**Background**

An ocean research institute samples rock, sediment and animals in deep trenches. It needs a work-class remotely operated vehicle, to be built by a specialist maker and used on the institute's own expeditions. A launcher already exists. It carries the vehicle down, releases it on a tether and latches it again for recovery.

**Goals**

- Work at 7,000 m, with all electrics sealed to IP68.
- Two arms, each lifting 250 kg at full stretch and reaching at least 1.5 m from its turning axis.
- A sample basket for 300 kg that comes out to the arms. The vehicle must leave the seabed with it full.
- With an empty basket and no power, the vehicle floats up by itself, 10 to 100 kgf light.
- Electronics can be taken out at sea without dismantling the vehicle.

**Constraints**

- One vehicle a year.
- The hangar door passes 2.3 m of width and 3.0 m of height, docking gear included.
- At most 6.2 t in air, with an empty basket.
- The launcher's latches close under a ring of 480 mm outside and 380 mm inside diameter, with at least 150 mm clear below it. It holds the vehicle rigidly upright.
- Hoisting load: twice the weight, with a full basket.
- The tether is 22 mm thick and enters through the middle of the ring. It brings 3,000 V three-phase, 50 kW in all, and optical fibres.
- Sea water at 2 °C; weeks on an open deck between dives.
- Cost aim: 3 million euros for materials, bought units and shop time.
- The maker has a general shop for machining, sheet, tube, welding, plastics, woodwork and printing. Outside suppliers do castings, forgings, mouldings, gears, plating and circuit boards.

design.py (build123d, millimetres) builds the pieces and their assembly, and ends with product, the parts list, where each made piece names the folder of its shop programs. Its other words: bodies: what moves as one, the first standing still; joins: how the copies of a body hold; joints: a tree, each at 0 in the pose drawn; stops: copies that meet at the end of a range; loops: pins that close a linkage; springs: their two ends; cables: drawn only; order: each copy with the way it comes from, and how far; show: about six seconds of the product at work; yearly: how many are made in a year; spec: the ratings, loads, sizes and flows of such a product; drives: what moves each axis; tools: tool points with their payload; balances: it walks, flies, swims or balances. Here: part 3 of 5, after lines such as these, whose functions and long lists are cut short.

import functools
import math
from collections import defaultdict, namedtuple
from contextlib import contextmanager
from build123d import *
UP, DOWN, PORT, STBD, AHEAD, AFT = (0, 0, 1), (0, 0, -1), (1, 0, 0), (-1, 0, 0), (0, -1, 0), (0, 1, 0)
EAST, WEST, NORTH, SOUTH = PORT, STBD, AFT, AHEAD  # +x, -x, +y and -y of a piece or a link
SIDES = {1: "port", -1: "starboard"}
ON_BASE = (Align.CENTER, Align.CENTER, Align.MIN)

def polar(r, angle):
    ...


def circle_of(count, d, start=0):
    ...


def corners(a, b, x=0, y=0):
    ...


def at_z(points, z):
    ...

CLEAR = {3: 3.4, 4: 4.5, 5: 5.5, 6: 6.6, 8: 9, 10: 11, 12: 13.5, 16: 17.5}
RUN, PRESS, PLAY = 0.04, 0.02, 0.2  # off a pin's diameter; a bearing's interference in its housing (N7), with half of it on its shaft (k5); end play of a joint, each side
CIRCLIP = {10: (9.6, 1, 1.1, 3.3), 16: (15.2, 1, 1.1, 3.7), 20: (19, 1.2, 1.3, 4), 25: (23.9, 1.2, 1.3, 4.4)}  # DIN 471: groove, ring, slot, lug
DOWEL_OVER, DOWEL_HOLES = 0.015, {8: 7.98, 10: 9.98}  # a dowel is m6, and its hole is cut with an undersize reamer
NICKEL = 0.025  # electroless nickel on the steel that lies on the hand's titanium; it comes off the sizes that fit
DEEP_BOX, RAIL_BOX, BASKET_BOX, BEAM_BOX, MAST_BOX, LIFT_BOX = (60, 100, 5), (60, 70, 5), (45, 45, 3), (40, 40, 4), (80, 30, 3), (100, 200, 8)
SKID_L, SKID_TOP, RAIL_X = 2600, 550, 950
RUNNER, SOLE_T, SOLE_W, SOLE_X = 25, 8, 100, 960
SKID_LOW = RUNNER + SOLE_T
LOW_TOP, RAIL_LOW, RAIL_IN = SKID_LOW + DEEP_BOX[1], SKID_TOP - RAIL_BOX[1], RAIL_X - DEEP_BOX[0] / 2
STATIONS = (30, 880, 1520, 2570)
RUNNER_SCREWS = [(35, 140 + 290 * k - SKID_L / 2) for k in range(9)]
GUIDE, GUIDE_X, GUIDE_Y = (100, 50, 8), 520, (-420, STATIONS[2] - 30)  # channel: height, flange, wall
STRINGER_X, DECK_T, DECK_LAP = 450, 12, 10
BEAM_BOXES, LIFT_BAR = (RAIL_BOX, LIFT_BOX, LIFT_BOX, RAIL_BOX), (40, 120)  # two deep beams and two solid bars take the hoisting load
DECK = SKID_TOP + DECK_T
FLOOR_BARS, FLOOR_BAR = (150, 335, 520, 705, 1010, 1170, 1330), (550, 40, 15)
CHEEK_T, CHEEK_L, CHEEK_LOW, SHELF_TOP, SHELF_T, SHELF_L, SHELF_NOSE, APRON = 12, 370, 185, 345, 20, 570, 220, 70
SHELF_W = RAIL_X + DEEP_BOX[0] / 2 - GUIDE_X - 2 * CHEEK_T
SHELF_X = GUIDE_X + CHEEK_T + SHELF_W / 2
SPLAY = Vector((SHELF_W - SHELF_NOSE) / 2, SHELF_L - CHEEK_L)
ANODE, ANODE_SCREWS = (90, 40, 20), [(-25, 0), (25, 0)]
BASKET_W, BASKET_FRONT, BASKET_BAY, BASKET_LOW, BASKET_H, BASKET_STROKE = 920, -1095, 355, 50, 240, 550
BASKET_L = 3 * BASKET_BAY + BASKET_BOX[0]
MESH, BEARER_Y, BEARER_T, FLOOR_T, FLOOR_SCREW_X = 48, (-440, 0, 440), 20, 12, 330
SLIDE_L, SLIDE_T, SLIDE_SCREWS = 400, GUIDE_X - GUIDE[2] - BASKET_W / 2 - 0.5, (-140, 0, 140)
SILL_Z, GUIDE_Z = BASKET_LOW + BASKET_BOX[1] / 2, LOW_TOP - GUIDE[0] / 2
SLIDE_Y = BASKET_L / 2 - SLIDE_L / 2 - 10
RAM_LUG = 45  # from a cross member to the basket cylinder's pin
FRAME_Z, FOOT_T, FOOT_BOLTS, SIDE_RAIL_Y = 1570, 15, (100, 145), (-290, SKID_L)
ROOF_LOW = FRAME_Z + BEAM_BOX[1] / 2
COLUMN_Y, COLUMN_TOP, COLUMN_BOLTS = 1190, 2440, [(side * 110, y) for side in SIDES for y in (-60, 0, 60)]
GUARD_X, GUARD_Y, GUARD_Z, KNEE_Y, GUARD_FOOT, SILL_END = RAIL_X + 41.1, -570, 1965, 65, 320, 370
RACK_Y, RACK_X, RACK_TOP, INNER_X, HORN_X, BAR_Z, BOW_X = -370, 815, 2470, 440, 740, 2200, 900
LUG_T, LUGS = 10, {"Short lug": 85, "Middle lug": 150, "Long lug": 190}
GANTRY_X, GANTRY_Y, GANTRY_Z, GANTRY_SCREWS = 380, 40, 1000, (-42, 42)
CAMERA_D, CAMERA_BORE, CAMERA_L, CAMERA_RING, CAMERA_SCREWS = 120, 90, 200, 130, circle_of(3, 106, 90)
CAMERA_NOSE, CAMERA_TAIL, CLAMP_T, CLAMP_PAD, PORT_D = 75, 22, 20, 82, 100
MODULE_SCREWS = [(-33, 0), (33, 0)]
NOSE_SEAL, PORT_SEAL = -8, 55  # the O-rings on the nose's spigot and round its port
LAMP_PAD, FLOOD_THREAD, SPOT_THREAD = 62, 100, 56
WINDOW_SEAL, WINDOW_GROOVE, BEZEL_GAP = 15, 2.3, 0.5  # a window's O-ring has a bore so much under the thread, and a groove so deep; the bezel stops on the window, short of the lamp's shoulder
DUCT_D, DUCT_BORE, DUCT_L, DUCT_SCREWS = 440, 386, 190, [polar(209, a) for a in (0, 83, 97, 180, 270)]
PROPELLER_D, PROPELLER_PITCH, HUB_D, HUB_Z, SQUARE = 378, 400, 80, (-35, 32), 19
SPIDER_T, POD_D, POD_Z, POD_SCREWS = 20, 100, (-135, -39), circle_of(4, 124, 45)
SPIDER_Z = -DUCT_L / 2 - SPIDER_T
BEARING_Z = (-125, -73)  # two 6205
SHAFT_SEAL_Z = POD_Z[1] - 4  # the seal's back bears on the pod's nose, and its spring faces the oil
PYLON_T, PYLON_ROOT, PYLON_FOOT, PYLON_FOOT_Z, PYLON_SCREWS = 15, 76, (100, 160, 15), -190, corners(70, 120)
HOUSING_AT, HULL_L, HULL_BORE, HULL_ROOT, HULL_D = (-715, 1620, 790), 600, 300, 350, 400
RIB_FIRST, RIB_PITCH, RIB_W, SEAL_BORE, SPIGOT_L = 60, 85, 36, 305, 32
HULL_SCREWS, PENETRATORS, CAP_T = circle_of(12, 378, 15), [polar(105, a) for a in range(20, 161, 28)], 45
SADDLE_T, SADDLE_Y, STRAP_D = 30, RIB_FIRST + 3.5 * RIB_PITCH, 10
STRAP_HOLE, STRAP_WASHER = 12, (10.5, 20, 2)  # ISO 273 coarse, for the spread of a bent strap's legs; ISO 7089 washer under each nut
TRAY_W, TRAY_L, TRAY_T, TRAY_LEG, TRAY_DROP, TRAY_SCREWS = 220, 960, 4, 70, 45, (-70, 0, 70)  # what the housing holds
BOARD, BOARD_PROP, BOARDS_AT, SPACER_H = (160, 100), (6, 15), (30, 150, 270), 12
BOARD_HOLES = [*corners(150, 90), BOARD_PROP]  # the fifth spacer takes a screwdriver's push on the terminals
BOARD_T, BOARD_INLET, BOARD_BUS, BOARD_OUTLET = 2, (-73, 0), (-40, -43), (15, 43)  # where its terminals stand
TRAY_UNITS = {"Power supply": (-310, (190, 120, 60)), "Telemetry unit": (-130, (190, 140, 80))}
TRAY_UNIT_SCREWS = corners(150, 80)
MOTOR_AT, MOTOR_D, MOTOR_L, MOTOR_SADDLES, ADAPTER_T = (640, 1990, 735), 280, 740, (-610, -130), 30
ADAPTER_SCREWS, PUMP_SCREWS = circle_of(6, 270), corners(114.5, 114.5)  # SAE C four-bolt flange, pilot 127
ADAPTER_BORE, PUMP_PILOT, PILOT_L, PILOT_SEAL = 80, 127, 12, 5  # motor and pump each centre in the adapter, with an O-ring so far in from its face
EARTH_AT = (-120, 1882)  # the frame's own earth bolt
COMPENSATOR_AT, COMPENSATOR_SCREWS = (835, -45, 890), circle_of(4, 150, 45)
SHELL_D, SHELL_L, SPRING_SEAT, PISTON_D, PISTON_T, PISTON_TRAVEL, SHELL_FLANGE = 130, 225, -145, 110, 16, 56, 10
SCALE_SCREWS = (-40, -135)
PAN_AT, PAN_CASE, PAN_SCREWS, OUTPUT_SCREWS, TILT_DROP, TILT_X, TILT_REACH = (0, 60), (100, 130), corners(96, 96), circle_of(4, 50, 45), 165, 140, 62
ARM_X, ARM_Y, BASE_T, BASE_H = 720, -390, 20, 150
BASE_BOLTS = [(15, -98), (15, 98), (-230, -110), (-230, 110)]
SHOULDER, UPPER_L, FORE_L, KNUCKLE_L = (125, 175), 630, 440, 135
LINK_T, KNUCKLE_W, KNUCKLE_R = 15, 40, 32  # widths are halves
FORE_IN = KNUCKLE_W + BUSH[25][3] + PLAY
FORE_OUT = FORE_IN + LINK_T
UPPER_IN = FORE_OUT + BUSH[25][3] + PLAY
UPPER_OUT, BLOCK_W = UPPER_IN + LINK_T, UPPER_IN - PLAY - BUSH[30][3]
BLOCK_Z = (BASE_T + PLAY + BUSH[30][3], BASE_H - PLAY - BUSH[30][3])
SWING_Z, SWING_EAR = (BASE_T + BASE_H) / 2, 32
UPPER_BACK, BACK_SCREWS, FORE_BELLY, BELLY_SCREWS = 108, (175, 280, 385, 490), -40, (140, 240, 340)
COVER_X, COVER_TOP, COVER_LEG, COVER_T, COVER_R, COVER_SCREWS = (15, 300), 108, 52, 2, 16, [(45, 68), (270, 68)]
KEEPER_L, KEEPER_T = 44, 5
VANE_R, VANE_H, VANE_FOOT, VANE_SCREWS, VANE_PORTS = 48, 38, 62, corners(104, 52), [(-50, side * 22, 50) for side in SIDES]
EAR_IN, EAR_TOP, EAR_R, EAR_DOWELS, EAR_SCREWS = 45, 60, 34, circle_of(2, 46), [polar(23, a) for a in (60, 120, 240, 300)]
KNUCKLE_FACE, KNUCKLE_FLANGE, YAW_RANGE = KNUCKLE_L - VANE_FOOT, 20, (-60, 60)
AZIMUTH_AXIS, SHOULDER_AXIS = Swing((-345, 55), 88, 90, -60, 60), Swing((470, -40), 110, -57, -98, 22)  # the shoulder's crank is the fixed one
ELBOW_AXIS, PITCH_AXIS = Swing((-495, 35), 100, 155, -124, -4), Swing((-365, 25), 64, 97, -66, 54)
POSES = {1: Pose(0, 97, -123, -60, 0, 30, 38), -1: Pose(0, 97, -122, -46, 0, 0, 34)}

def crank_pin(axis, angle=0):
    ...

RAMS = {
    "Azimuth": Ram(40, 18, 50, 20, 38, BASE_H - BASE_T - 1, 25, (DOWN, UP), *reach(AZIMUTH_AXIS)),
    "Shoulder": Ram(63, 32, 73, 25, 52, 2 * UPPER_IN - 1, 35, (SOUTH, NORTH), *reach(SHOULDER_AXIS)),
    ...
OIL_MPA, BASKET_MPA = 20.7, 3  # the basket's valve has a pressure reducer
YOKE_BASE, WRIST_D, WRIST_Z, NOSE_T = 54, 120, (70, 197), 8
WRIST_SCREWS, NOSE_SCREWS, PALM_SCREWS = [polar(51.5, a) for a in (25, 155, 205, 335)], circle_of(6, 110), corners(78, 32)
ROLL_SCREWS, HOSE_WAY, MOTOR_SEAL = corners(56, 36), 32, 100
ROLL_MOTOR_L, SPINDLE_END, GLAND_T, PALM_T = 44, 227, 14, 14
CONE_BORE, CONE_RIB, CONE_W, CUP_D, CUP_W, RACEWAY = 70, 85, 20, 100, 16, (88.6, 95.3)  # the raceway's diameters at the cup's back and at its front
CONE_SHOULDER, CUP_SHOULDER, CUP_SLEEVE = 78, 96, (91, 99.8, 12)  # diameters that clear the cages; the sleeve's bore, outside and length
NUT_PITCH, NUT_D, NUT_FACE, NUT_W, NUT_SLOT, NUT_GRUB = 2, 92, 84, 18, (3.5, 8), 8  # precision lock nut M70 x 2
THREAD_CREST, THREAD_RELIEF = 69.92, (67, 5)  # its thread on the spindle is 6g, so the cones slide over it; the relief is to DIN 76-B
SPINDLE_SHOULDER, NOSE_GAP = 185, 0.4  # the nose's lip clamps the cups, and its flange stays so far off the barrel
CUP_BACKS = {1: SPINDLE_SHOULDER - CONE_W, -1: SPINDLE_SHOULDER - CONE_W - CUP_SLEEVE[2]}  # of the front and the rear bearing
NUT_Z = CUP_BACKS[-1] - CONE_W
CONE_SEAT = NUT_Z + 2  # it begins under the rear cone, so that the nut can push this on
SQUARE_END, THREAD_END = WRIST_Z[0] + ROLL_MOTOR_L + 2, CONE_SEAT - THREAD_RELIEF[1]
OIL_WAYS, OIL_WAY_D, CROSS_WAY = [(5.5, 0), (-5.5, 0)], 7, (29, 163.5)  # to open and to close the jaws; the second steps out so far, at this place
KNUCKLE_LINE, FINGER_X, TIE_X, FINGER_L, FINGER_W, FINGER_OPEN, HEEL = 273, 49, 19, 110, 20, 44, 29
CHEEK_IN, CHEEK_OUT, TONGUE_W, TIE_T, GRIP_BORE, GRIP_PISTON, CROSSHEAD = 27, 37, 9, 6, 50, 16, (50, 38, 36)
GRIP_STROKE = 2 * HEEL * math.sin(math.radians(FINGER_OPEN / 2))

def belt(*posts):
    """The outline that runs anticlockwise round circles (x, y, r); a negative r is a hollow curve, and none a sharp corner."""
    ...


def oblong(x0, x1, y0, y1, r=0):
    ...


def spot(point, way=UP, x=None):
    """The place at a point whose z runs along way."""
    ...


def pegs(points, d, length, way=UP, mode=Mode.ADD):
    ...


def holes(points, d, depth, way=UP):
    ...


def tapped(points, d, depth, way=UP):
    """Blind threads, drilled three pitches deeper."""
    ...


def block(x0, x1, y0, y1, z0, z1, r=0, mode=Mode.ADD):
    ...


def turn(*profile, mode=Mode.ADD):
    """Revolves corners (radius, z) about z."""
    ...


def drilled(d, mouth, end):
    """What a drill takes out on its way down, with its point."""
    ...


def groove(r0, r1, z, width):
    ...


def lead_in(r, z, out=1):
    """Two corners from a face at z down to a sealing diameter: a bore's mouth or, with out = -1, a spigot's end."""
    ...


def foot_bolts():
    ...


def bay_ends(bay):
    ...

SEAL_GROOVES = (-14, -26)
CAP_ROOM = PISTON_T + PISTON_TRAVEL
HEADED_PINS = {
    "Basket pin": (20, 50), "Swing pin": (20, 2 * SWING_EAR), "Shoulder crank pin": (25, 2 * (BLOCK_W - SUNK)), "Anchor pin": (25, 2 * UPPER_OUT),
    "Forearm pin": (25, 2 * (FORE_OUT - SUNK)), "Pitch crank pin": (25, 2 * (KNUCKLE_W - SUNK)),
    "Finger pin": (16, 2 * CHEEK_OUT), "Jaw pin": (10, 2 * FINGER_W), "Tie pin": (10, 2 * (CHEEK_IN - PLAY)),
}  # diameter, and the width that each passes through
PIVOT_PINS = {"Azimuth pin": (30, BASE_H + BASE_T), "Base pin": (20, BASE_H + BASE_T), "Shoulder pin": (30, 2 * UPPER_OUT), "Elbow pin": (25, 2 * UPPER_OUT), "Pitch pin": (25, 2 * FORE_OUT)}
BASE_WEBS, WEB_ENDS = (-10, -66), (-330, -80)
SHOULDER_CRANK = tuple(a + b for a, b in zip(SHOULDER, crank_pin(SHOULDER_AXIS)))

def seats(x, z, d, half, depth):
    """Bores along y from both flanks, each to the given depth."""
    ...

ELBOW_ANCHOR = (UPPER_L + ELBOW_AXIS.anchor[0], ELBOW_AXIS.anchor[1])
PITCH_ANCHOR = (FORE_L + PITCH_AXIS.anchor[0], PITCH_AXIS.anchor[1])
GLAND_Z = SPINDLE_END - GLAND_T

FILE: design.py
def make_wrist_spindle():
    """Turns in two bearings, and is the barrel of the grip's cylinder."""
    r, shoulder, floor = CONE_BORE / 2 + PRESS / 4, SPINDLE_SHOULDER, GLAND_Z - GRIP_PISTON - GRIP_STROKE
    crest, root = THREAD_CREST / 2, THREAD_RELIEF[0] / 2
    tang, flange, (opening, closing), (out, cross) = WRIST_Z[0] + 26, WRIST_Z[1] + NOSE_T + 2, OIL_WAYS, CROSS_WAY
    with BuildPart() as spindle:
        turn((0, tang), (18, tang), (18, SQUARE_END), (root, SQUARE_END), (crest, SQUARE_END + crest - root), (crest, THREAD_END), (root, THREAD_END), (root, CONE_SEAT), (r - 0.5, CONE_SEAT), (r, CONE_SEAT + 2),
             (r, shoulder), (CONE_SHOULDER / 2, shoulder), (CONE_SHOULDER / 2, shoulder + 2), (42, shoulder + 2), (43, shoulder + 4), (43, flange), (50, flange), (50, SPINDLE_END),
             (34.6, SPINDLE_END), (34.6, SPINDLE_END - 3), *lead_in(32, SPINDLE_END - 3), (32, GLAND_Z), *lead_in(GRIP_BORE / 2, GLAND_Z), (GRIP_BORE / 2, floor), (0, floor))
        with BuildSketch(Plane.XY.offset(tang)):
            Circle(19)
            Rectangle(25, 25, mode=Mode.SUBTRACT)
        extrude(amount=SQUARE_END - tang, mode=Mode.SUBTRACT)
        holes([(*opening, tang)], OIL_WAY_D, floor - tang)
        holes([(*closing, tang)], OIL_WAY_D, cross - tang)
        with Locations(spot((closing[0], 0, cross), SOUTH)):
            add(drilled(OIL_WAY_D + 1, r, -out), mode=Mode.SUBTRACT)  # its mouth is plugged
        with Locations((closing[0], out - 0.5)):
            add(drilled(5, GLAND_Z, cross), mode=Mode.SUBTRACT)
        tapped(at_z(PALM_SCREWS, SPINDLE_END), 10, 13.5, DOWN)
    return spindle.part


def make_bearing_sleeve():
    """Stands between the backs of the two cups."""
    bore, d, length = CUP_SLEEVE
    with BuildPart() as spacer:
        pegs([(0, 0)], d, length)
        chamfer(spacer.edges().group_by(Axis.Z)[0], 0.5)
        holes([(0, 0)], bore, length)
    return spacer.part


def make_wrist_bearing_outer_ring():
    """The cup; its back lies on z = 0."""
    with BuildPart() as cup:
        turn((RACEWAY[0] / 2, 0), (CUP_D / 2, 0, 1), (CUP_D / 2, CUP_W), (RACEWAY[1] / 2, CUP_W))
    return cup.part


def make_wrist_bearing_inner_ring():
    small, large = (d / 2 for d in RACEWAY)
    with BuildPart() as cone:
        turn((CONE_BORE / 2, 0), (small, 0), (large, CUP_W), (CONE_RIB / 2, CUP_W + 1), (CONE_RIB / 2, CONE_W), (CONE_BORE / 2, CONE_W, 1))
    return cone.part


def make_spindle_nut():
    """Its pressing face lies on z = 0; it has three spanner slots and three radial locking screws."""
    with BuildPart() as nut:
        pegs([(0, 0)], NUT_D, NUT_W)
        chamfer(nut.edges().group_by(Axis.Z)[0], (NUT_D - NUT_FACE) / 2)
        holes([(0, 0)], CONE_BORE, NUT_W)
        with PolarLocations(NUT_D / 2, 3, 60):
            Box(2 * NUT_SLOT[0], NUT_SLOT[1], NUT_W, align=ON_BASE, mode=Mode.SUBTRACT)
        for x, y in circle_of(3, NUT_D):
            holes([(x, y, 0.58 * NUT_W)], NUT_GRUB, 1, (-x, -y, 0))
            holes([(x, y, 0.58 * NUT_W)], NUT_GRUB / 2, 2, (-x, -y, 0))
    return nut.part


def make_grip_gland():
    with BuildPart() as gland:
        turn((10, 0), (23, 0), (23, 1.5), (31.4, 1.5), (31.95, 2), (31.95, GLAND_T - 3), (34.5, GLAND_T - 3), (34.5, GLAND_T), (10, GLAND_T))  # the step lets oil reach the piston
        groove(29.6, 31.95, 4, 4)
        groove(10, 12.4, 5, 4)
    return gland.part


def grip_rod():
    """From the piston's face to the crosshead."""
    return KNUCKLE_LINE + GRIP_STROKE / 2 - CROSSHEAD[1] / 2 - GLAND_Z


def make_grip_piston():
    r, rod, end = GRIP_BORE / 2 - 0.03 - NICKEL, (20 - RUN) / 2 - NICKEL, grip_rod()
    with BuildPart() as piston:
        turn((0, -GRIP_PISTON), (r - 1, -GRIP_PISTON), (r, 1 - GRIP_PISTON), (r, 0), (rod, 0), (rod, end - 1), (rod - 1, end), (6.5, end), (6.5, end + 4), (8, end + 4), (8, end + 24.5), (6.5, end + 26), (0, end + 26))
        groove(GRIP_BORE / 2 - 2.4, r, -10, 4)
        holes([(-10, 0, end - 7)], 5, 20, EAST)  # for a tommy bar
    return piston.part


def make_crosshead():
    """The fingers' heels run in its two slots; x lies across the hand and y along it."""
    (width, length, t), slot = CROSSHEAD, 8.05 + NICKEL
    with BuildPart() as head:
        with BuildSketch():
            Rectangle(width, length)
            add([oblong(*sorted((side * (FINGER_X - HEEL - 8.5), side * width)), -slot, slot, 6) for side in SIDES], mode=Mode.SUBTRACT)
        extrude(amount=t / 2, both=True)
        holes([(0, -length / 2, 0)], 16, length, NORTH)
    return head.part


def make_palm():
    """z runs along the hand from the spindle's face; the jaws open along x."""
    line = KNUCKLE_LINE - SPINDLE_END
    with BuildPart() as palm:
        extrude(Plane.XZ * belt((-FINGER_X, line, 18), (-52, 0), (52, 0), (FINGER_X, line, 18)), CHEEK_OUT, both=True)
        block(-100, 100, -CHEEK_IN, CHEEK_IN, PALM_T, 100, mode=Mode.SUBTRACT)
        holes([(side * FINGER_X, -CHEEK_OUT, line) for side in SIDES], 16, 2 * CHEEK_OUT, NORTH)
        holes([(side * TIE_X, -CHEEK_OUT, line) for side in SIDES], DOWEL_HOLES[8], 2 * CHEEK_OUT, NORTH)
        holes([(0, 0)], 22, PALM_T)
        holes(PALM_SCREWS, CLEAR[10], PALM_T)
    return palm.part


HEEL_ANGLE = -90 - FINGER_OPEN / 2


def make_finger():
    """x runs from its pin to the jaw, y outward."""
    heel = polar(HEEL, HEEL_ANGLE)
    neck = [(*polar(24, HEEL_ANGLE + side * 31.5), -7) for side in SIDES]
    with BuildPart() as finger:
        flank = belt((0, 0, 15), neck[1], (*heel, 8), neck[0], (FINGER_L, 0, 11))
        extrude(flank, FINGER_W, both=True)
        pegs([(0, 0, PLAY - CHEEK_IN)], 24, 2 * (CHEEK_IN - PLAY))
        for side in SIDES:
            block(FINGER_L - 38, FINGER_L + 20, -30, 30, *sorted((side * TONGUE_W, side * FINGER_W)), mode=Mode.SUBTRACT)
        holes([(0, 0, -CHEEK_IN)], 16, 2 * CHEEK_IN)
        holes([(FINGER_L, 0, -FINGER_W)], 10, 2 * FINGER_W)
    return finger.part


def make_finger_tie():
    with BuildPart() as tie:
        extrude(belt((0, 0, 9), (FINGER_L, 0, 9)), TIE_T / 2, both=True)
        holes([(0, 0, -TIE_T / 2)], 8.1, TIE_T)
        holes([(FINGER_L, 0, -TIE_T / 2)], 10, TIE_T)
    return tie.part


JAW_L = 78


def make_jaw():
    """x runs along the hand from the finger's pin, y outward."""
    face, tie = 0.1 - FINGER_X, TIE_X - FINGER_X
    with BuildPart() as jaw:
        with BuildSketch():
            add(belt((0, 0, 12), (0, tie, 12), (16, face), (JAW_L, face), (JAW_L, face + 7), (22, -2, 10)))
            with Locations(*[(x, face - 1.5) for x in (47, 55, 63, 71)]):
                Circle(3.5, mode=Mode.SUBTRACT)  # the teeth are round scallops
            with Locations((31, face - 2)):
                Circle(10, mode=Mode.SUBTRACT)  # takes a T-bar
        extrude(amount=FINGER_W, both=True)
        block(-20, 14, -60, 20, -TONGUE_W - PLAY, TONGUE_W + PLAY, mode=Mode.SUBTRACT)
        holes([(0, 0, -FINGER_W), (0, tie, -FINGER_W)], 10, 2 * FINGER_W)
    return jaw.part


# ---------------------------------------------------------------- Putting it together

PLACES, BODIES, FASTENERS = defaultdict(list), defaultdict(list), {}
JOINS, JOINTS, LOOPS, STOPS, DRIVES, SPRINGS, TOOLS, CABLES, STEPS = [], [], [], [], [], [], [], [], [[]]
STANDARDS = {"Cap screw": "ISO4762", "Button screw": "ISO7380", "Bolt": "ISO4017"}
HERE = Location()


def listed(vector):
    return [round(value, 9) + 0 for value in vector]


def back(way):
    return tuple(-value for value in way)

class Link:
    """Pieces that move as one body, placed in a frame of their own."""

    def __init__(self, body, frame=HERE):
        self.body, self.frame = body, frame

    def at(self, place):
        return Link(self.body, self.frame * place)

    def point(self, point=(0, 0, 0)):
        return listed((self.frame * Pos(*point)).position)

    def way(self, way):
        return listed(((self.frame * Pos(*way)).position - self.frame.position).normalized())

    def hold(self, name, place=HERE, **joins):
        """Places a copy and joins it to others, as in weld=[...]."""
        PLACES[name].append(self.frame * place)
        copy = f"{name}-{len(PLACES[name])}"
        if self.body != "frame":
            BODIES[self.body].append(copy)
        JOINS.extend([copy, other, how] for how, others in joins.items() for other in ([others] if isinstance(others, str) else others))
        return copy

    def step(self, copies, way=UP, travel=300):
        """They come from way; or, if travel lists several moves, by these."""
        if isinstance(travel, list):
            move = {"path": [listed(Vector(*self.way(leg)) * Vector(*leg).length) for leg in travel]}
        else:
            move = {"from": self.way(way), "travel": travel}
        STEPS[-1].append({"put": copies, **(move if STEPS[-1] else {})})
        return copies

    def put(self, name, place=HERE, way=UP, travel=300, **joins):
        return self.step([self.hold(name, place, **joins)], way, travel)[0]

    def each(self, name, places, way=UP, travel=300, **joins):
        return self.step([self.hold(name, place, **joins) for place in places], way, travel)

    def screw(self, kind, d, length, points, way=UP, travel=None, singly=False):
        """Their heads bear at the points, and face the way that they come from; singly, where something stands between them."""
        name = f"{kind} M{d}x{length}"
        FASTENERS[name] = f"{STANDARDS[kind]} M{d}x{length}"
        for batch in [[point] for point in points] if singly else [points]:
            self.each(name, [spot(point, way) for point in batch], way, travel or length + 5)

    def nut(self, d, points, way=UP, travel=35):
        FASTENERS[f"Lock nut M{d}"] = f"ISO7040 M{d}"
        return self.each(f"Lock nut M{d}", [spot(point, way) for point in points], way, travel)

    def o_ring(self, bore, cord, z, way=UP):
        FASTENERS[f"O-ring {bore}x{cord}"] = f"ORING {bore}x{cord}"
        return self.put(f"O-ring {bore}x{cord}", Pos(0, 0, z), way, 60)

    @contextmanager
    def bench(self, name, way=UP, travel=300):
        """What is put within is built aside, and then brought in as one."""
        STEPS.append([])
        yield
        STEPS[0].append({"group": name, "steps": STEPS.pop()})
        self.step([f"@{name}"], way, travel)

    def hinge(self, name, body, at, axis, angle=0, limits=None, **words):
        span = {"range": [limit - angle for limit in limits]} if limits else {}
        JOINTS.append({"name": name, "type": "hinge", "on": self.body, "moves": body, "at": self.point(at), "axis": self.way(axis), **span, **words})
        return Link(body, self.frame * Pos(*at) * Location((0, 0, 0), axis, angle))

    def slide(self, name, body, axis, run, stroke, **words):
        JOINTS.append({"name": name, "type": "slide", "on": self.body, "moves": body, "at": self.point(), "axis": self.way(axis), "range": listed((-run, stroke - run)), **words})
        return Link(body, self.frame * Pos(Vector(*axis) * run))

    def pin(self, name, at, way):
        """A headed pin through the middle point at, and its circlip."""
        d, grip = HEADED_PINS[name]
        pin = self.at(spot(at, way) * Pos(0, 0, grip / 2))
        pin.put(name, travel=grip + 15)
        pin.put(f"Circlip {d}", Pos(0, 0, -grip - CIRCLIP[d][1]), DOWN, 20)

    def pivot(self, name, at, way, tails):
        """A pin through the middle point at, with a keeper screwed to it and to the link at each end in tails."""
        length = PIVOT_PINS[name][1]
        self.put(name, spot(at, way), way, length + 10)
        for side, tail in tails.items():
            out = tuple(side * value for value in way)
            keeper = self.at(spot(Vector(*at) + Vector(*out) * (length / 2), out, tail))
            keeper.put("Keeper", travel=30)
            keeper.screw("Button screw", 8, 16, [(0, 0, KEEPER_T), (KEEPER_L, 0, KEEPER_T)])

    def bushes(self, d, at, way, half, seats):
        for side, seat in zip(SIDES, seats):
            out = tuple(side * value for value in way)
            self.put(f"Flanged bush {d}", spot(Vector(*at) + Vector(*out) * half, out), out, 40, press=seat)


def drive(joint, by, rated, speed, peak=None, brake=True):
    DRIVES.append({"joint": joint, "by": list(by), "rated": round(rated), "peak": round(peak or rated), "speed": speed, "brake": brake})


def stop_ends(joint, low, high):
    span = next(item["range"] for item in JOINTS if item["name"] == joint)
    STOPS.extend({"joint": joint, "at": end, "between": list(pair)} for end, pair in zip(span, (low, high)))


FRAME = Link("frame")


def build_skid():
    put, rail_z, low_z, post_z = FRAME.put, SKID_TOP - RAIL_BOX[1] / 2, SKID_LOW + DEEP_BOX[1] / 2, (LOW_TOP + RAIL_LOW) / 2
    lengthwise = lambda side, x, y, z: spot((side * x, y, z), UP, (0, -side, 0))
    upright = lambda side, x, y, z: spot((side * x, y, z), (0, side, 0), UP)
    posts, lows, tops, carriers = {}, {}, {}, {}
    for side in SIDES:
        with FRAME.bench(f"{SIDES[side]} skid side", (side, 0, 0)):
            sole = put("Sole", spot((side * SOLE_X, SKID_L / 2, RUNNER), UP, (0, side, 0)))
            lows[side] = put("Low rail", lengthwise(side, RAIL_X, SKID_L / 2, low_z), weld=sole)
            middle = [put(name, upright(side, RAIL_X, y, post_z), weld=lows[side]) for name, y in zip(("Anode post", "Skid post"), STATIONS[1:3])]
            tops[side] = put("Top rail", spot((side * RAIL_X, SKID_L / 2, rail_z), UP, AFT), weld=middle)
            FRAME.each("Skid sleeve", [spot((side * RAIL_X, y, RAIL_LOW), AFT, UP) for y in foot_bolts()], UP, 80, weld=tops[side])
            ends = [put("Corner post", upright(side, RAIL_X, y, (SKID_LOW + SKID_TOP) / 2), (side, 0, 0), weld=[sole, lows[side], tops[side]])
                    for y in (DEEP_BOX[1] / 2, SKID_L - DEEP_BOX[1] / 2)]
        posts[side], carriers[side] = ends, [[ends[0]], *([tops[side], post] for post in middle), [ends[1]]]
        if side == 1:
            beams = [put("Lift beam" if box is LIFT_BOX else "Deck beam", Pos(0, y, SKID_TOP - box[1] / 2), weld=met) for y, box, met in zip(STATIONS, BEAM_BOXES, carriers[1])]
            floor = [put("Low beam", spot((0, y, low_z), UP, way), STBD, weld=met) for y, way, met in zip(STATIONS[2:], (STBD, PORT), (lows[1], ends[1]))]
    JOINS.extend([beam, other, "weld"] for beam, met in zip(beams + floor, [*carriers[-1], [lows[-1]], [posts[-1][1]]]) for other in met)
    put("Grating", Pos(0, sum(STATIONS[2:]) / 2, LOW_TOP - 5), UP, [(0, 0, 30), (0, 1100, 0)], weld=[*floor, *lows.values()])
    stringers = [put(name, lengthwise(side, STRINGER_X, sum(bay_ends(bay)) / 2, rail_z), weld=beams[bay:bay + 2])
                 for side in SIDES for bay, name in enumerate(("Fore stringer", "Middle stringer", "Aft stringer"))]
    stringers += FRAME.each("Lift bar", [spot((x, COLUMN_Y, SKID_TOP), UP, AFT) for x, y in COLUMN_BOLTS if y == 0], weld=beams[1:3])
    for side in SIDES:
        inboard, inner = (-side, 0, 0), []
        for y, met, beam, box, name in zip(STATIONS, (posts[side][0], lows[side]), beams, BEAM_BOXES, ("Skid post", "Inner post")):
            short = put("Short beam", spot((side * (RAIL_IN + GUIDE_X) / 2, y, low_z), UP, STBD), inboard, weld=met)
            inner += [short, put(name, spot((side * (GUIDE_X + DEEP_BOX[1] / 2), y, (LOW_TOP + SKID_TOP - box[1]) / 2), STBD, UP), inboard, weld=[short, beam])]
        guide = put("Basket guide", spot((side * GUIDE_X, sum(GUIDE_Y) / 2, GUIDE_Z), inboard, AFT), DOWN, weld=[inner[0], inner[2], floor[0]])
        bar_x = GUIDE_X - GUIDE[1] + FLOOR_BAR[0] / 2
        FRAME.each("Floor bar", [spot((side * bar_x, y, LOW_TOP), UP, (side, 0, 0)) for y in FLOOR_BARS], (side, 0, 0), 600, weld=[guide, lows[side]])
        cheeks = [put("Cheek plate", spot((side * (SHELF_X + way * (SHELF_W + CHEEK_T) / 2), 0, 0), STBD, AHEAD), AHEAD, weld=met) for way, met in zip(SIDES, (posts[side][0], inner[1]))]
        shelf = put("Arm shelf", spot((side * SHELF_X, 0, SHELF_TOP - SHELF_T / 2), (0, 0, side), (side, 0, 0)), AHEAD, 600, weld=cheeks)
        for way in SIDES:
            along = Vector(-way * SPLAY.X, -SPLAY.Y).normalized()
            start = Vector(side * SHELF_X + way * SHELF_W / 2, -CHEEK_L, SHELF_TOP - SHELF_T) + Vector(way * along.Y, -way * along.X) * (CHEEK_T / 2)
            put("Corner apron", spot(start, along.cross(Vector(*UP)), along), DOWN, weld=shelf)
        nose = FRAME.at(spot((side * SHELF_X, CHEEK_T - SHELF_L, SHELF_TOP - SHELF_T - APRON / 2), AHEAD, PORT))
        nose.put("Front apron", weld=shelf)
        for seat in (nose.at(Pos(0, 0, CHEEK_T)), FRAME.at(spot((side * (RAIL_X + DEEP_BOX[0] / 2), STATIONS[1], post_z), (side, 0, 0), UP))):
            seat.put("Anode")
            seat.screw("Cap screw", 5, 20, at_z(ANODE_SCREWS, ANODE[2] - 7))
    put("Deck", Pos(0, 0, SKID_TOP), weld=[*beams, *stringers, *tops.values()])
    put("Earth lug", Pos(*EARTH_AT, DECK), travel=30)
    FRAME.screw("Bolt", 10, 16, [(*EARTH_AT, DECK + 3)])
    for side in SIDES:
        put("Runner", spot((side * SOLE_X, SKID_L / 2, 0), UP, (0, side, 0)), DOWN)
        FRAME.screw("Bolt", 8, 30, [(side * (SOLE_X + x), SKID_L / 2 + y, SKID_LOW) for x, y in RUNNER_SCREWS])
        FRAME.each("Cleat", [Pos(side * (GUIDE_X - GUIDE[1] + FLOOR_BAR[0] - 25), y, LOW_TOP + FLOOR_BAR[2]) for y in FLOOR_BARS], travel=30)
    return floor[0]


def bring_ram(name, barrel, rod, way, travel=300):
    """A cylinder comes in with two bushes pressed into each eye."""
    ram = RAMS[name]
    with barrel.bench(f"{rod.body} cylinder", way, travel):
        pair = barrel.step([barrel.hold(f"{name} cylinder"), rod.hold(f"{name} cylinder rod")])
        for link, eye, width in zip((barrel, rod), pair, (ram.tail, ram.head)):
            for out in (NORTH, SOUTH):
                link.put(f"Eye bush {ram.pin}", spot(Vector(*out) * (width / 2), back(out)), out, 30, press=eye)
    return pair


def build_basket(beam):
    ram, size = RAMS["Basket"], BASKET_BOX[0]
    barrel = FRAME.at(spot((0, GUIDE_Y[1] - RAM_LUG, SILL_Z), UP, AHEAD))
    basket = FRAME.at(Pos(0, BASKET_FRONT + BASKET_L / 2 + BASKET_STROKE, 0)).slide("basket", "basket", AHEAD, BASKET_STROKE, BASKET_STROKE)
    x, high, middle, lug_x = (BASKET_W - size) / 2, SILL_Z + BASKET_H - size, BASKET_LOW + BASKET_H / 2, HEADED_PINS["Basket pin"][1] / 2 - 5
    stations = [(k - 1.5) * BASKET_BAY for k in range(4)]
    FRAME.each("Ram lug", [spot((side * lug_x, GUIDE_Y[1], SILL_Z), PORT, AHEAD) for side in SIDES], AHEAD, weld=beam)
    with FRAME.bench("basket", AHEAD, 600):
        sills = basket.each("Basket sill", [spot((side * x, 0, SILL_Z), (0, 0, side), AFT) for side in SIDES])
        bars = basket.each("Basket bar", [Pos(0, y, SILL_Z) for y in stations[::3]], weld=sills)
        basket.each("Floor bearer", [Pos(0, y, BASKET_LOW + size - FLOOR_T - BEARER_T) for y in BEARER_Y], weld=sills)
        posts, rails = [], []
        for side, sill in zip(SIDES, sills):
            posts.append(basket.each("Basket post", [spot((side * x, y, middle), (0, -side, 0), UP) for y in stations], weld=sill))
            rails.append(basket.put("Basket rail", spot((side * x, 0, high), UP, AFT), weld=posts[-1]))
            basket.each("Side mesh", [spot((side * x, y + BASKET_BAY / 2, middle), PORT, AFT) for y in stations[:3]], (side, 0, 0), weld=[sill, rails[-1]])
            for z, met in ((SILL_Z, sill), (high, rails[-1])):
                basket.put("Basket cap", spot((side * x, -BASKET_L / 2, z), AHEAD, PORT), AHEAD, weld=met)
        for y, low in zip(stations[::3], bars):
            top = basket.put("Basket bar", Pos(0, y, high), weld=rails)
            basket.put("Front mesh", spot((0, y, middle), AHEAD, PORT), (0, y, 0), weld=[low, top])
        basket.each("Ram lug", [spot((side * lug_x, BASKET_L / 2, SILL_Z), PORT, AFT) for side in SIDES], AFT, weld=bars[1])
        basket.put("Basket floor", Pos(0, 0, BASKET_LOW + size - FLOOR_T))
        basket.screw("Button screw", 6, 20, [(side * FLOOR_SCREW_X, y, BASKET_LOW + size) for side in SIDES for y in BEARER_Y])
        for side in SIDES:
            basket.put("Basket slide", spot((side * BASKET_W / 2, SLIDE_Y, GUIDE_Z), (side, 0, 0), (0, side, 0)), (side, 0, 0))
            basket.screw("Cap screw", 12, 50, [(side * (BASKET_W / 2 - BASKET_BOX[2]), SLIDE_Y + y, SILL_Z) for y in SLIDE_SCREWS], (-side, 0, 0), 110)
    rod = basket.at(spot((0, BASKET_L / 2 + RAM_LUG, SILL_Z), UP, AHEAD))
    pair = bring_ram("Basket", barrel, rod, DOWN)
    for link in (barrel, rod):
        link.pin("Basket pin", (0, 0, 0), NORTH)
    drive("basket", pair, BASKET_MPA * math.pi / 4 * (ram.bore**2 - ram.rod**2), 100)
    stop_ends("basket", pair, pair)
    TOOLS.append({"on": "Basket floor-1", "at": basket.point((0, 0, BASKET_LOW + size)), "payload_kg": 300})
    return barrel


def fit_ram(name, hand, holder, anchor, other, crank, axis, way, travel=400):
    """A cylinder from a pin on the holder to a pin on the other link. Its barrel swings, and its rod slides."""
    ram, joint = RAMS[name], f"{hand} {name.lower()}"
    start, end = Vector(*holder.point(anchor)), Vector(*other.point(crank))
    along = (end - start).normalized()
    seat = Link(holder.body, spot(start, along.cross(Vector(*holder.way(axis))), along))
    barrel = seat.hinge(f"{joint} cylinder", f"{joint} cylinder", (0, 0, 0), NORTH)
    rod = barrel.at(Pos(ram.closed, 0, 0)).slide(f"{joint} rod", f"{joint} rod", EAST, (end - start).length - ram.closed, ram.stroke)
    pair = bring_ram(name, barrel, rod, way, travel)
    LOOPS.append({"between": [rod.body, other.body], "at": listed(end), "axis": holder.way(axis)})
    return barrel, pair


def ram_torque(name, axis, angle, pushes):
    """N m with the crank turned by angle."""
    ram, (a, b), (c, d) = RAMS[name], axis.anchor, crank_pin(axis, angle)
    lever = abs(a * d - b * c) / math.dist((a, b), (c, d))
    return OIL_MPA * math.pi / 4 * (ram.bore**2 - (0 if pushes else ram.rod**2)) * lever / 1000


def flat(point, z=0):
    return *point, z


def upright(point):
    return point[0], 0, point[1]


def build_hand(hand, wrist, pose):
    """The wrist's frame has z along the hand."""
    spindle = wrist.hinge(f"{hand} roll", f"{hand} hand", (0, 0, 0), UP, pose.roll)
    run = GRIP_STROKE / 2 + polar(HEEL, HEEL_ANGLE + pose.fingers)[0]
    piston = spindle.at(Pos(0, 0, GLAND_Z - GRIP_STROKE)).slide(f"{hand} grip", f"{hand} grip piston", UP, run, GRIP_STROKE)
    motor = wrist.step([wrist.hold("Roll motor", Pos(0, 0, WRIST_Z[0])), spindle.hold("Roll motor rotor", Pos(0, 0, WRIST_Z[0]))])
    wrist.screw("Button screw", 8, 25, at_z(ROLL_SCREWS, YOKE_BASE), DOWN)
    with wrist.bench(f"{hand} wrist barrel"):
        housing = wrist.put("Wrist barrel")
        wrist.o_ring(85, 3, MOTOR_SEAL)
    wrist.screw("Cap screw", 8, 30, at_z(WRIST_SCREWS, YOKE_BASE), DOWN)
    with wrist.bench(f"{hand} spindle"):
        barrel = spindle.put("Wrist spindle")
        spindle.put("Expander plug", spot((OIL_WAYS[1][0], 2.5 - CONE_BORE / 2, CROSS_WAY[1]), NORTH), SOUTH, 30, press=barrel)
        with wrist.bench(f"{hand} wrist nose", DOWN, 150):
            wrist.put("Wrist nose")
            wrist.o_ring(85, 3, WRIST_Z[1])
            wrist.o_ring(95, 3, WRIST_Z[1] - 6, DOWN)
        for way, z in CUP_BACKS.items():
            seat = spot((0, 0, z), (0, 0, way))
            wrist.step([spindle.hold("Wrist bearing inner ring", seat, press=barrel), wrist.hold("Wrist bearing outer ring", seat, press=housing)], DOWN, 120)
            if way > 0:
                wrist.put("Bearing sleeve", Pos(0, 0, CUP_BACKS[-1]), DOWN, 120)
        # On the bench the nut is set to 0.04 of end play and locked by its screws; pressing the cups into the barrel takes that up.
        spindle.put("Spindle nut", spot((0, 0, NUT_Z), DOWN), DOWN, 60)
    wrist.screw("Cap screw", 5, 16, at_z(NOSE_SCREWS, WRIST_Z[1] + NOSE_T))
    with wrist.bench(f"{hand} grip piston"):
        ram = piston.put("Grip piston")
        piston.o_ring(45, 3, -8, DOWN)
    with wrist.bench(f"{hand} grip gland"):
        gland = spindle.put("Grip gland", Pos(0, 0, GLAND_Z))
        spindle.o_ring(59, 3, GLAND_Z + 6)
        spindle.o_ring(19, 3, GLAND_Z + 7)
    spindle.put("Palm", Pos(0, 0, SPINDLE_END))
    spindle.screw("Cap screw", 10, 25, at_z(PALM_SCREWS, SPINDLE_END + PALM_T))
    piston.put("Crosshead", spot((0, 0, grip_rod() + CROSSHEAD[1] / 2), SOUTH, EAST))
    for side, which in zip(SIDES, ("first", "second")):
        name, out = f"{hand} {which}", (0, 1, 0)
        flank = spindle.at(spot((side * FINGER_X, 0, KNUCKLE_LINE), (0, side, 0), UP))  # x along the hand, y outward
        finger = flank.hinge(f"{name} finger", f"{name} finger", (0, 0, 0), UP, pose.fingers)
        tie = flank.hinge(f"{name} tie", f"{name} tie", (0, TIE_X - FINGER_X, 0), UP, pose.fingers)
        jaw = finger.hinge(f"{name} jaw", f"{name} jaw", (FINGER_L, 0, 0), UP, -pose.fingers)
        flank.step([finger.hold("Finger")], out, 120)
        flank.pin("Finger pin", (0, 0, 0), UP)
        flank.step([jaw.hold("Jaw")], EAST, 120)
        jaw.pin("Jaw pin", (0, 0, 0), UP)
        tie.each("Finger tie", [Pos(0, 0, way * (FINGER_W + CHEEK_IN) / 2) for way in SIDES], EAST, 200)
        for way in SIDES:
            flank.put("Tie dowel", spot((0, TIE_X - FINGER_X, way * CHEEK_OUT), (0, 0, -way)), (0, 0, way), 30, press=f"Palm-{len(PLACES['Palm'])}")
        jaw.pin("Tie pin", (0, TIE_X - FINGER_X, 0), UP)
        LOOPS.append({"between": [piston.body, finger.body], "type": "slot", "at": finger.point(flat(polar(HEEL, HEEL_ANGLE))), "axis": flank.way(UP), "along": flank.way(out)})
        LOOPS.append({"between": [tie.body, jaw.body], "at": tie.point((FINGER_L, 0, 0)), "axis": flank.way(UP)})
    drive(f"{hand} roll", motor, 205, 210)
    drive(f"{hand} grip", (barrel, ram), OIL_MPA * math.pi / 4 * (GRIP_BORE**2 - 20**2), 10)
    stop_ends(f"{hand} grip", (ram, barrel), (ram, gland))
    TOOLS.append({"on": f"Palm-{len(PLACES['Palm'])}", "at": spindle.point((0, 0, KNUCKLE_LINE + FINGER_L + 30)), "payload_kg": 250})


def build_arm(side):
    hand, pose, rams = SIDES[side], POSES[side], {}
    base = FRAME.at(spot((side * ARM_X, ARM_Y, SHELF_TOP), UP, AHEAD))
    turret = base.hinge(f"{hand} azimuth", f"{hand} shoulder block", (0, 0, 0), UP, pose.azimuth, AZIMUTH_AXIS[3:])
    upper = turret.hinge(f"{hand} shoulder", f"{hand} upper arm", upright(SHOULDER), SOUTH, pose.shoulder, (-SHOULDER_AXIS.high, -SHOULDER_AXIS.low))
    fore = upper.hinge(f"{hand} elbow", f"{hand} forearm", (UPPER_L, 0, 0), SOUTH, pose.elbow, ELBOW_AXIS[3:])
    knuckle = fore.hinge(f"{hand} pitch", f"{hand} knuckle", (FORE_L, 0, 0), SOUTH, pose.pitch, PITCH_AXIS[3:])
    yoke = knuckle.hinge(f"{hand} yaw", f"{hand} wrist", (KNUCKLE_L, 0, 0), UP, pose.yaw, YAW_RANGE)

    with base.bench(f"{hand} arm base"):
        plate = base.put("Base plate")
        webs = base.each("Base web", [spot((0, y, 0), SOUTH, EAST) for y in BASE_WEBS], weld=plate)
        ribs = base.each("Base rib", [spot((x, sum(BASE_WEBS) / 2, SWING_Z), way, UP) for x, way in zip(WEB_ENDS, (EAST, WEST))], weld=[plate, *webs])
        base.put("Base top", Pos(0, 0, BASE_H), weld=webs + ribs)
    base.screw("Bolt", 12, 40, at_z(BASE_BOLTS, BASE_T))
    with base.bench(f"{hand} shoulder block", EAST):
        body = turret.put("Shoulder block")
        turret.bushes(30, (0, 0, SWING_Z), UP, BLOCK_Z[1] - SWING_Z, [body] * 2)
        turret.bushes(30, upright(SHOULDER), NORTH, BLOCK_W, [body] * 2)
    base.pivot("Azimuth pin", (0, 0, SWING_Z), UP, {1: WEST})
    anchor, crank = flat(AZIMUTH_AXIS.anchor, SWING_Z), flat(crank_pin(AZIMUTH_AXIS), SWING_Z)
    rams["Azimuth"] = fit_ram("Azimuth", hand, base, anchor, turret, crank, UP, UP, [(0, 0, -60), (0, 400, 0)])
    base.pivot("Base pin", anchor, UP, {1: EAST})
    turret.pin("Swing pin", crank, UP)

    for link, name, inside, web, z, screws in ((upper, "upper", UPPER_IN, "Upper arm back", UPPER_BACK, BACK_SCREWS), (fore, "forearm", FORE_IN, "Forearm belly", FORE_BELLY, BELLY_SCREWS)):
        out = (0, 0, math.copysign(1, z))
        with link.bench(f"{hand} {name} link", EAST):
            plates = link.step([link.hold(f"{which} {name} plate", spot((0, way * inside, 0), SOUTH, EAST)) for way, which in zip(SIDES, ("Left", "Right"))])
            link.put(web, spot((0, 0, z), out, EAST), out)
            link.screw("Cap screw", 6, 16, [(x, way * (inside + LINK_T / 2), z + 6 * out[2]) for x in screws for way in SIDES], out)
            if link is fore:
                fore.bushes(25, (0, 0, 0), NORTH, FORE_OUT, plates)
        if link is upper:
            upper.pivot("Shoulder pin", (0, 0, 0), NORTH, {1: EAST, -1: EAST})
            rams["Shoulder"] = fit_ram("Shoulder", hand, upper, upright(SHOULDER_AXIS.anchor), turret, upright(SHOULDER_CRANK), NORTH, UP)
            turret.pin("Shoulder crank pin", upright(SHOULDER_CRANK), NORTH)
            upper.pin("Anchor pin", upright(SHOULDER_AXIS.anchor), NORTH)
            rams["Elbow"] = fit_ram("Elbow", hand, upper, upright(ELBOW_ANCHOR), fore, upright(crank_pin(ELBOW_AXIS)), NORTH, EAST, 700)
            upper.pin("Anchor pin", upright(ELBOW_ANCHOR), NORTH)
    upper.pivot("Elbow pin", (UPPER_L, 0, 0), NORTH, {1: WEST, -1: WEST})
    fore.pin("Forearm pin", upright(crank_pin(ELBOW_AXIS)), NORTH)
    with fore.bench(f"{hand} knuckle", EAST):
        body = knuckle.put("Knuckle")
        knuckle.bushes(25, (0, 0, 0), NORTH, KNUCKLE_W, [body] * 2)
        vane = knuckle.step([knuckle.hold("Yaw actuator", Pos(KNUCKLE_L, 0, 0)), yoke.hold("Yaw actuator shaft")], EAST, 60)
        knuckle.screw("Cap screw", 10, 35, [(KNUCKLE_FACE - KNUCKLE_FLANGE, y, z) for y, z in VANE_SCREWS], WEST, 120, True)
    fore.pivot("Pitch pin", (FORE_L, 0, 0), NORTH, {1: WEST, -1: WEST})
    rams["Pitch"] = fit_ram("Pitch", hand, fore, upright(PITCH_ANCHOR), knuckle, upright(crank_pin(PITCH_AXIS)), NORTH, UP)
    fore.pin("Forearm pin", upright(PITCH_ANCHOR), NORTH)
    knuckle.pin("Pitch crank pin", upright(crank_pin(PITCH_AXIS)), NORTH)
    fore.put("Forearm cover", spot((sum(COVER_X) / 2, 0, COVER_TOP), DOWN, EAST))
    for way in SIDES:
        fore.screw("Button screw", 6, 12, [(x, way * (FORE_OUT + COVER_T), z) for x, z in COVER_SCREWS], (0, way, 0))
    with yoke.bench(f"{hand} wrist", EAST):
        fork = yoke.put("Wrist yoke")
        build_hand(hand, yoke.at(spot((0, 0, 0), EAST, NORTH)), pose)
    for out in (UP, DOWN):
        yoke.each("Yoke dowel", [spot((*point, out[2] * EAR_TOP), back(out)) for point in EAR_DOWELS], out, 30, press=fork)
        yoke.screw("Button screw", 10, 25, at_z(EAR_SCREWS, out[2] * EAR_TOP), out)
    # 250 kg at full stretch asks 4,300 N m of the shoulder, 2,550 of the elbow, 1,400 of the pitch and 1,050 of the yaw.
    # rated is what a cylinder gives in that pose, or at the weaker end of its range; peak, with its crank square.
    for name, axis, angles, speed in (("Azimuth", AZIMUTH_AXIS, AZIMUTH_AXIS[3:], 30), ("Shoulder", SHOULDER_AXIS, [0], 20), ("Elbow", ELBOW_AXIS, [ELBOW_AXIS.high], 25), ("Pitch", PITCH_AXIS, PITCH_AXIS[3:], 40)):
        torque = lambda angle: ram_torque(name, axis, angle, pushes=name == "Shoulder")
        drive(f"{hand} {name.lower()}", rams[name][1], min(map(torque, angles)), speed, max(map(torque, range(axis.low, axis.high))))
    drive(f"{hand} yaw", vane, 1100, 45)
    return dict(base=base, turret=turret, upper=upper, fore=fore, knuckle=knuckle, yoke=yoke, **{name: ram[0] for name, ram in rams.items()})


CAMERAS = []


def build_camera(link, name, port, clamp_z, way, travel=150):
    """The link's frame lies in the clamp, with x toward its pad and z along the view."""
    camera = link.at(Pos(0, 0, -clamp_z))
    CAMERAS.append(camera)
    with link.bench(name, way, travel):
        barrel = camera.put("Camera barrel")
        link.put("Camera clamp", way=DOWN, clamp=barrel)
        link.screw("Cap screw", 6, 30, [(-16, CAMERA_D / 2 + 20, 0)], WEST)
        with link.bench(f"{name} tail", DOWN):
            camera.put("Camera tail")
            camera.o_ring(85, 3, 8)
            camera.put("Connector", spot((0, 0, -CAMERA_TAIL), DOWN), DOWN, 30)
            camera.put("Fisheye module" if port == "Dome port" else "Camera module", Pos(0, 0, 16))
            camera.screw("Cap screw", 4, 12, at_z(MODULE_SCREWS, 20))
        camera.screw("Cap screw", 5, 30, at_z(CAMERA_SCREWS, -CAMERA_TAIL), DOWN)
        with link.bench(f"{name} nose"):
            nose = camera.put("Camera nose", Pos(0, 0, CAMERA_L), glue=barrel)
            camera.o_ring(85, 3, CAMERA_L + NOSE_SEAL, DOWN)
            camera.o_ring(99, 3, CAMERA_L + PORT_SEAL)
        camera.put(port, Pos(0, 0, CAMERA_L + CAMERA_NOSE - 28), glue=nose)


LAMP_FRONTS = {"Floodlight": ("Flood", FLOOD_THREAD, 60), "Spotlight": ("Spot", SPOT_THREAD, 40), "Strobe": ("Spot", SPOT_THREAD, 40)}
LAMP_TAILS = {"Floodlight": 105, "Spotlight": 85, "Strobe": 150, "Sonar": 200}
Mount = namedtuple("Mount", "what tube at along lug reach view")


def aim(pitch, pan=0):
    level, up = polar(1, pitch)
    ahead, across = polar(level, pan)
    return across, -ahead, up


# Each instrument lies on the side of its lug that "along" points to, and pivots about that way
MOUNTS = {
    "rack": [
        Mount("Floodlight", "lamp bar", (-423, GUARD_Y, BAR_Z), STBD, "Short lug", aim(70), aim(-5)),
        Mount("Floodlight", "lamp bar", (580, GUARD_Y, BAR_Z), PORT, "Short lug", aim(70), aim(-10)),
        Mount("Sonar", "lamp bar", (57, GUARD_Y, BAR_Z), STBD, "Short lug", AFT, UP),
        Mount("Strobe", "hoop", (-627, GUARD_Y, GUARD_Z), PORT, "Short lug", aim(80), aim(0)),
        Mount("Strobe", "sill", (-223, RACK_Y, FRAME_Z), STBD, "Long lug", aim(35), aim(-15)),
        Mount("Spotlight", "hoop", (847, GUARD_Y, GUARD_Z), STBD, "Short lug", aim(-65), aim(-10)),
        Mount("Spotlight", "starboard bow", (-BOW_X, GUARD_Y, 1912), DOWN, "Short lug", aim(0, -30), aim(0)),
        Mount("Dome port", "hoop", (273, GUARD_Y, GUARD_Z), PORT, "Middle lug", aim(-65), aim(-15)),
        Mount("Flat port", "hoop", (103, GUARD_Y, GUARD_Z), PORT, "Middle lug", aim(-82), aim(-15)),
        Mount("Flat port", "hoop", (-403, GUARD_Y, GUARD_Z), STBD, "Long lug", aim(-88), aim(-40)),
    ],
    "gantry": [
        Mount("Flat port", "bar", (-173, GANTRY_Y, GANTRY_Z), STBD, "Middle lug", aim(45), aim(-30)),
        Mount("Dome port", "bar", (198, GANTRY_Y, GANTRY_Z), PORT, "Middle lug", aim(75), aim(-10)),
    ],
}
CLAMP_Z, MAIN_CLAMP_Z = 55, 170
TAILS = defaultdict(list)  # where each instrument's lead leaves it


def weld_lugs(where, tubes):
    for mount in MOUNTS[where]:
        FRAME.put(mount.lug, spot(mount.at, mount.along, mount.reach), mount.reach, 60, weld=tubes[mount.tube])


def fit_instruments(where):
    for number, mount in enumerate(MOUNTS[where], 1):
        pivot, along, name = Vector(*mount.at) + Vector(*mount.reach) * LUGS[mount.lug], Vector(*mount.along), f"{where} instrument {number}"
        pad = LAMP_PAD if mount.what in LAMP_TAILS else CLAMP_PAD
        link = FRAME.at(spot(pivot + along * (LUG_T / 2 + pad), mount.view, -along))
        if mount.what == "Sonar":
            link.put("Sonar", way=WEST, travel=150)
        elif mount.what in LAMP_FRONTS:
            size, d, z = LAMP_FRONTS[mount.what]
            with link.bench(name, UP, 300):
                link.put(mount.what)
                link.o_ring(d - WINDOW_SEAL, 3, z + 18 - WINDOW_GROOVE / 2)
                link.put(f"{size} window", Pos(0, 0, z + 18))
                link.put(f"{size} bezel", Pos(0, 0, z))
        else:
            build_camera(link, name, mount.what, CLAMP_Z, UP, 400)
        link.screw("Bolt", 10, 20, [(pad + LUG_T, 0, 0)], EAST)
        TAILS[where].append(link.at(Pos(0, 0, -LAMP_TAILS.get(mount.what, CLAMP_Z + CAMERA_TAIL + 56))))


def build_pan_and_tilt():
    length = PAN_CASE[1]
    case = FRAME.at(spot((*PAN_AT, ROOF_LOW), DOWN, PORT))
    pan = case.hinge("camera pan", "camera yoke", (0, 0, length), DOWN, 0, (-45, 45))
    pair = case.step([case.hold("Rotator"), pan.hold("Rotator output")])
    case.screw("Cap screw", 8, 20, at_z(PAN_SCREWS, 10), UP, 200, True)
    drive("camera pan", pair, 40, 20, 60)
    plate = pan.at(spot((TILT_X, 0, 15 + TILT_DROP), EAST, SOUTH))
    with pan.bench("camera yoke"):
        top = pan.put("Pan plate", Pos(0, 0, 15))
        plate.put("Tilt plate", way=SOUTH, weld=top)
    pan.screw("Cap screw", 6, 20, at_z(OUTPUT_SCREWS, 27))
    second = plate.at(spot((0, 0, 0), DOWN, WEST))
    tilt = second.hinge("camera tilt", "camera", (0, 0, length), DOWN, 18, (-20, 55))
    pair = second.step([second.hold("Rotator"), tilt.hold("Rotator output")])
    second.screw("Cap screw", 8, 20, at_z(PAN_SCREWS, 10), UP, [(0, 0, 250), (0, -500, 0)], True)
    drive("camera tilt", pair, 40, 20, 60)
    tilt.put("Tilt arm", Pos(0, 0, 15))
    tilt.screw("Button screw", 6, 20, at_z(OUTPUT_SCREWS, 15 + LUG_T))
    return case, second, tilt


def build_thruster(name, at, pylon, foot):
    case = FRAME.at(at)
    rotor = case.hinge(f"{name} thruster", f"{name} propeller", (0, 0, 0), UP)
    mount = FRAME.at(foot)
    way_in = [(0, 0, -50), (0, math.copysign(900, at.position.Y - COLUMN_Y), 0)] if pylon == "Level pylon" else 900
    with FRAME.bench(f"{name} thruster", case.way(UP), way_in):
        spider = case.put("Spider", Pos(0, 0, SPIDER_Z))
        stem = case.put(pylon, spot((0, 0, 0), WEST, UP), DOWN, weld=spider)
        mount.put("Pylon foot", way=DOWN, weld=stem)
        pod = case.put("Thruster pod", way=DOWN, travel=100)
        case.put("Shaft seal", spot((0, 0, SHAFT_SEAL_Z), DOWN), DOWN, 120, press=pod)
        with case.bench(f"{name} shaft", DOWN):
            shaft = rotor.put("Thruster shaft")
            for z, way in zip(BEARING_Z, (DOWN, UP)):
                case.step([rotor.hold("Thruster bearing inner ring", Pos(0, 0, z), press=shaft), case.hold("Thruster bearing outer ring", Pos(0, 0, z), press=pod)], way, 150)
        case.o_ring(51, 3, POD_Z[0] + 5, DOWN)
        pair = case.step([case.hold("Thruster motor", Pos(0, 0, POD_Z[0])), rotor.hold("Thruster motor rotor", Pos(0, 0, POD_Z[0]))], DOWN)
        case.screw("Cap screw", 8, 50, at_z(POD_SCREWS, POD_Z[0] - 12), DOWN)
        rotor.put("Propeller")
        rotor.put("Large washer", Pos(0, 0, HUB_Z[1]), travel=40)
        rotor.nut(12, [(0, 0, HUB_Z[1] + 4)])
        case.put("Duct")
        case.screw("Cap screw", 6, 35, at_z(DUCT_SCREWS, SPIDER_Z), DOWN, 150, True)
    mount.screw("Bolt", 10, 25, at_z(PYLON_SCREWS, PYLON_FOOT[2]), UP, [(0, 0, 70), (0, -450, 0)] if pylon == "Level pylon" else 100, True)
    drive(f"{name} thruster", pair, 95, 6000, 100, False)
    return case


def fit_units(units, z, way):
    links = defaultdict(list)
    for name, unit in units.items():
        for x, y, angle in unit.places:
            link = FRAME.at(spot((x, y, z), way, flat(polar(1, angle))))
            link.put(name, travel=700)
            link.screw("Bolt", 10, 20, at_z(corners(*unit.holes), 10))
            links[name].append(link)
    return links

@contextmanager
def cradled(name, centre, d, stations):
    """Lays what is put within in two saddles, and straps it down."""
    x, y, z = centre
    FRAME.each(f"{name} saddle", [spot((x, y + step, DECK), AHEAD, PORT) for step in stations])
    with FRAME.bench(name.lower(), UP, 500):
        yield FRAME.at(spot(centre, AFT, STBD))
    FRAME.each(f"{name} strap", [Pos(x, y + step, z) for step in stations], travel=600)
    legs = [(x + side * (d + STRAP_D) / 2, y + step) for side in SIDES for step in stations]
    FRAME.each("Strap washer", [spot(point, DOWN) for point in at_z(legs, SKID_TOP)], DOWN, 200)
    FRAME.nut(10, at_z(legs, SKID_TOP - STRAP_WASHER[2]), DOWN, 200)


def close_housing(end):
    for z in SEAL_GROOVES:
        end.o_ring(297, 5, z + 3.3, DOWN)


def build_housing():
    with cradled("Housing", HOUSING_AT, HULL_ROOT, (-SADDLE_Y, SADDLE_Y)) as hull:
        hull.put("Housing barrel", spot((0, 0, 0), DOWN, WEST), weld=hull.put("Housing barrel"), way=DOWN)
        dome, cap = hull.at(spot((0, 0, -HULL_L), DOWN, WEST)), hull.at(Pos(0, 0, HULL_L))
        with dome.bench("housing dome"):
            dome.put("Housing dome")
            close_housing(dome)
        tray = cap.at(spot((0, -TRAY_DROP, -SPIGOT_L - TRAY_L / 2), NORTH, WEST))
        with cap.bench("electronics", UP, TRAY_L + 100):
            cap.put("Housing cap")
            close_housing(cap)
            cap.each("Connector", [Pos(*point, CAP_T) for point in PENETRATORS], travel=30)
            tray.put("Chassis", way=SOUTH)
            tray.put("Chassis ring", spot((0, -TRAY_L / 2, TRAY_DROP), SOUTH, EAST), SOUTH)
            for side in SIDES:
                tray.screw("Cap screw", 6, 16, [(x, side * (TRAY_L / 2 - TRAY_T), TRAY_DROP) for x in TRAY_SCREWS], (0, -side, 0))
            for name, (y, _) in TRAY_UNITS.items():
                tray.put(name, Pos(0, y, TRAY_T))
                tray.screw("Cap screw", 4, 12, [(x, y + step, 0) for x, step in TRAY_UNIT_SCREWS], DOWN)
            holes = [(x, y + step) for y in BOARDS_AT for x, step in BOARD_HOLES]
            tray.each("Board spacer", [Pos(*point, TRAY_T) for point in holes], travel=30)
            tray.each("Driver board", [Pos(0, y, TRAY_T + SPACER_H) for y in BOARDS_AT], travel=100)
            tray.screw("Cap screw", 3, 20, at_z(holes, TRAY_T + SPACER_H + BOARD_T))
        for end in (dome, cap):
            end.screw("Cap screw", 8, 40, at_z(HULL_SCREWS, 25))
    return cap, tray


def build_power_unit():
    with cradled("Motor", MOTOR_AT, MOTOR_D, MOTOR_SADDLES) as unit:
        rotor = unit.hinge("pump", "pump rotor", (0, 0, 0), UP)
        pair = unit.step([unit.hold("Pump motor"), rotor.hold("Pump motor rotor")])
        with unit.bench("pump adapter"):
            unit.put("Pump adapter")
            unit.o_ring(79, 3, PILOT_SEAL, DOWN)
            unit.o_ring(126, 3, ADAPTER_T - PILOT_SEAL)
        unit.screw("Cap screw", 10, 50, at_z(ADAPTER_SCREWS, ADAPTER_T))
        unit.step([unit.hold("Pump", Pos(0, 0, ADAPTER_T)), rotor.hold("Pump shaft", Pos(0, 0, ADAPTER_T))])
        unit.screw("Bolt", 12, 40, at_z(PUMP_SCREWS, ADAPTER_T + 20), UP, 45, True)
    drive("pump", pair, 245, 10500, 490, False)
    return unit


def compensator_frame(side):
    x, y, z = COMPENSATOR_AT
    return FRAME.at(spot((side * x, y, z), UP, (side * (RAIL_X - x), STATIONS[0] - y, 0)))


def build_compensator(side):
    name, shell = f"{SIDES[side]} compensator", compensator_frame(side)
    piston = shell.at(Pos(0, 0, SHELL_FLANGE)).slide(name, f"{name} piston", UP, PISTON_TRAVEL / 2, PISTON_TRAVEL, holds_by="load")
    seat = shell.put("Compensator shell")
    spring = shell.put("Compensator spring", Pos(0, 0, SPRING_SEAT))
    with shell.bench(f"{name} piston"):
        plunger = piston.put("Compensator piston")
        piston.o_ring(105, 3, PISTON_T / 2)
    cap = shell.put("Compensator cap", Pos(0, 0, SHELL_FLANGE), travel=100)
    shell.screw("Cap screw", 6, 30, at_z(COMPENSATOR_SCREWS, SHELL_FLANGE + 10), UP, 200)
    shell.put("Hose union", Pos(0, 0, SHELL_FLANGE + CAP_ROOM + 16), travel=30)
    shell.put("Level scale", spot((-SHELL_D / 2, 0, 0), WEST, UP), WEST, 30)
    shell.screw("Button screw", 5, 10, [(-SHELL_D / 2 - 5, 0, z) for z in SCALE_SCREWS], WEST)
    SPRINGS.append({"copy": spring, "from": ["frame", shell.point((0, 0, SPRING_SEAT))], "to": [piston.body, piston.point()]})
    stop_ends(name, (plunger, seat), (plunger, cap))
    return shell
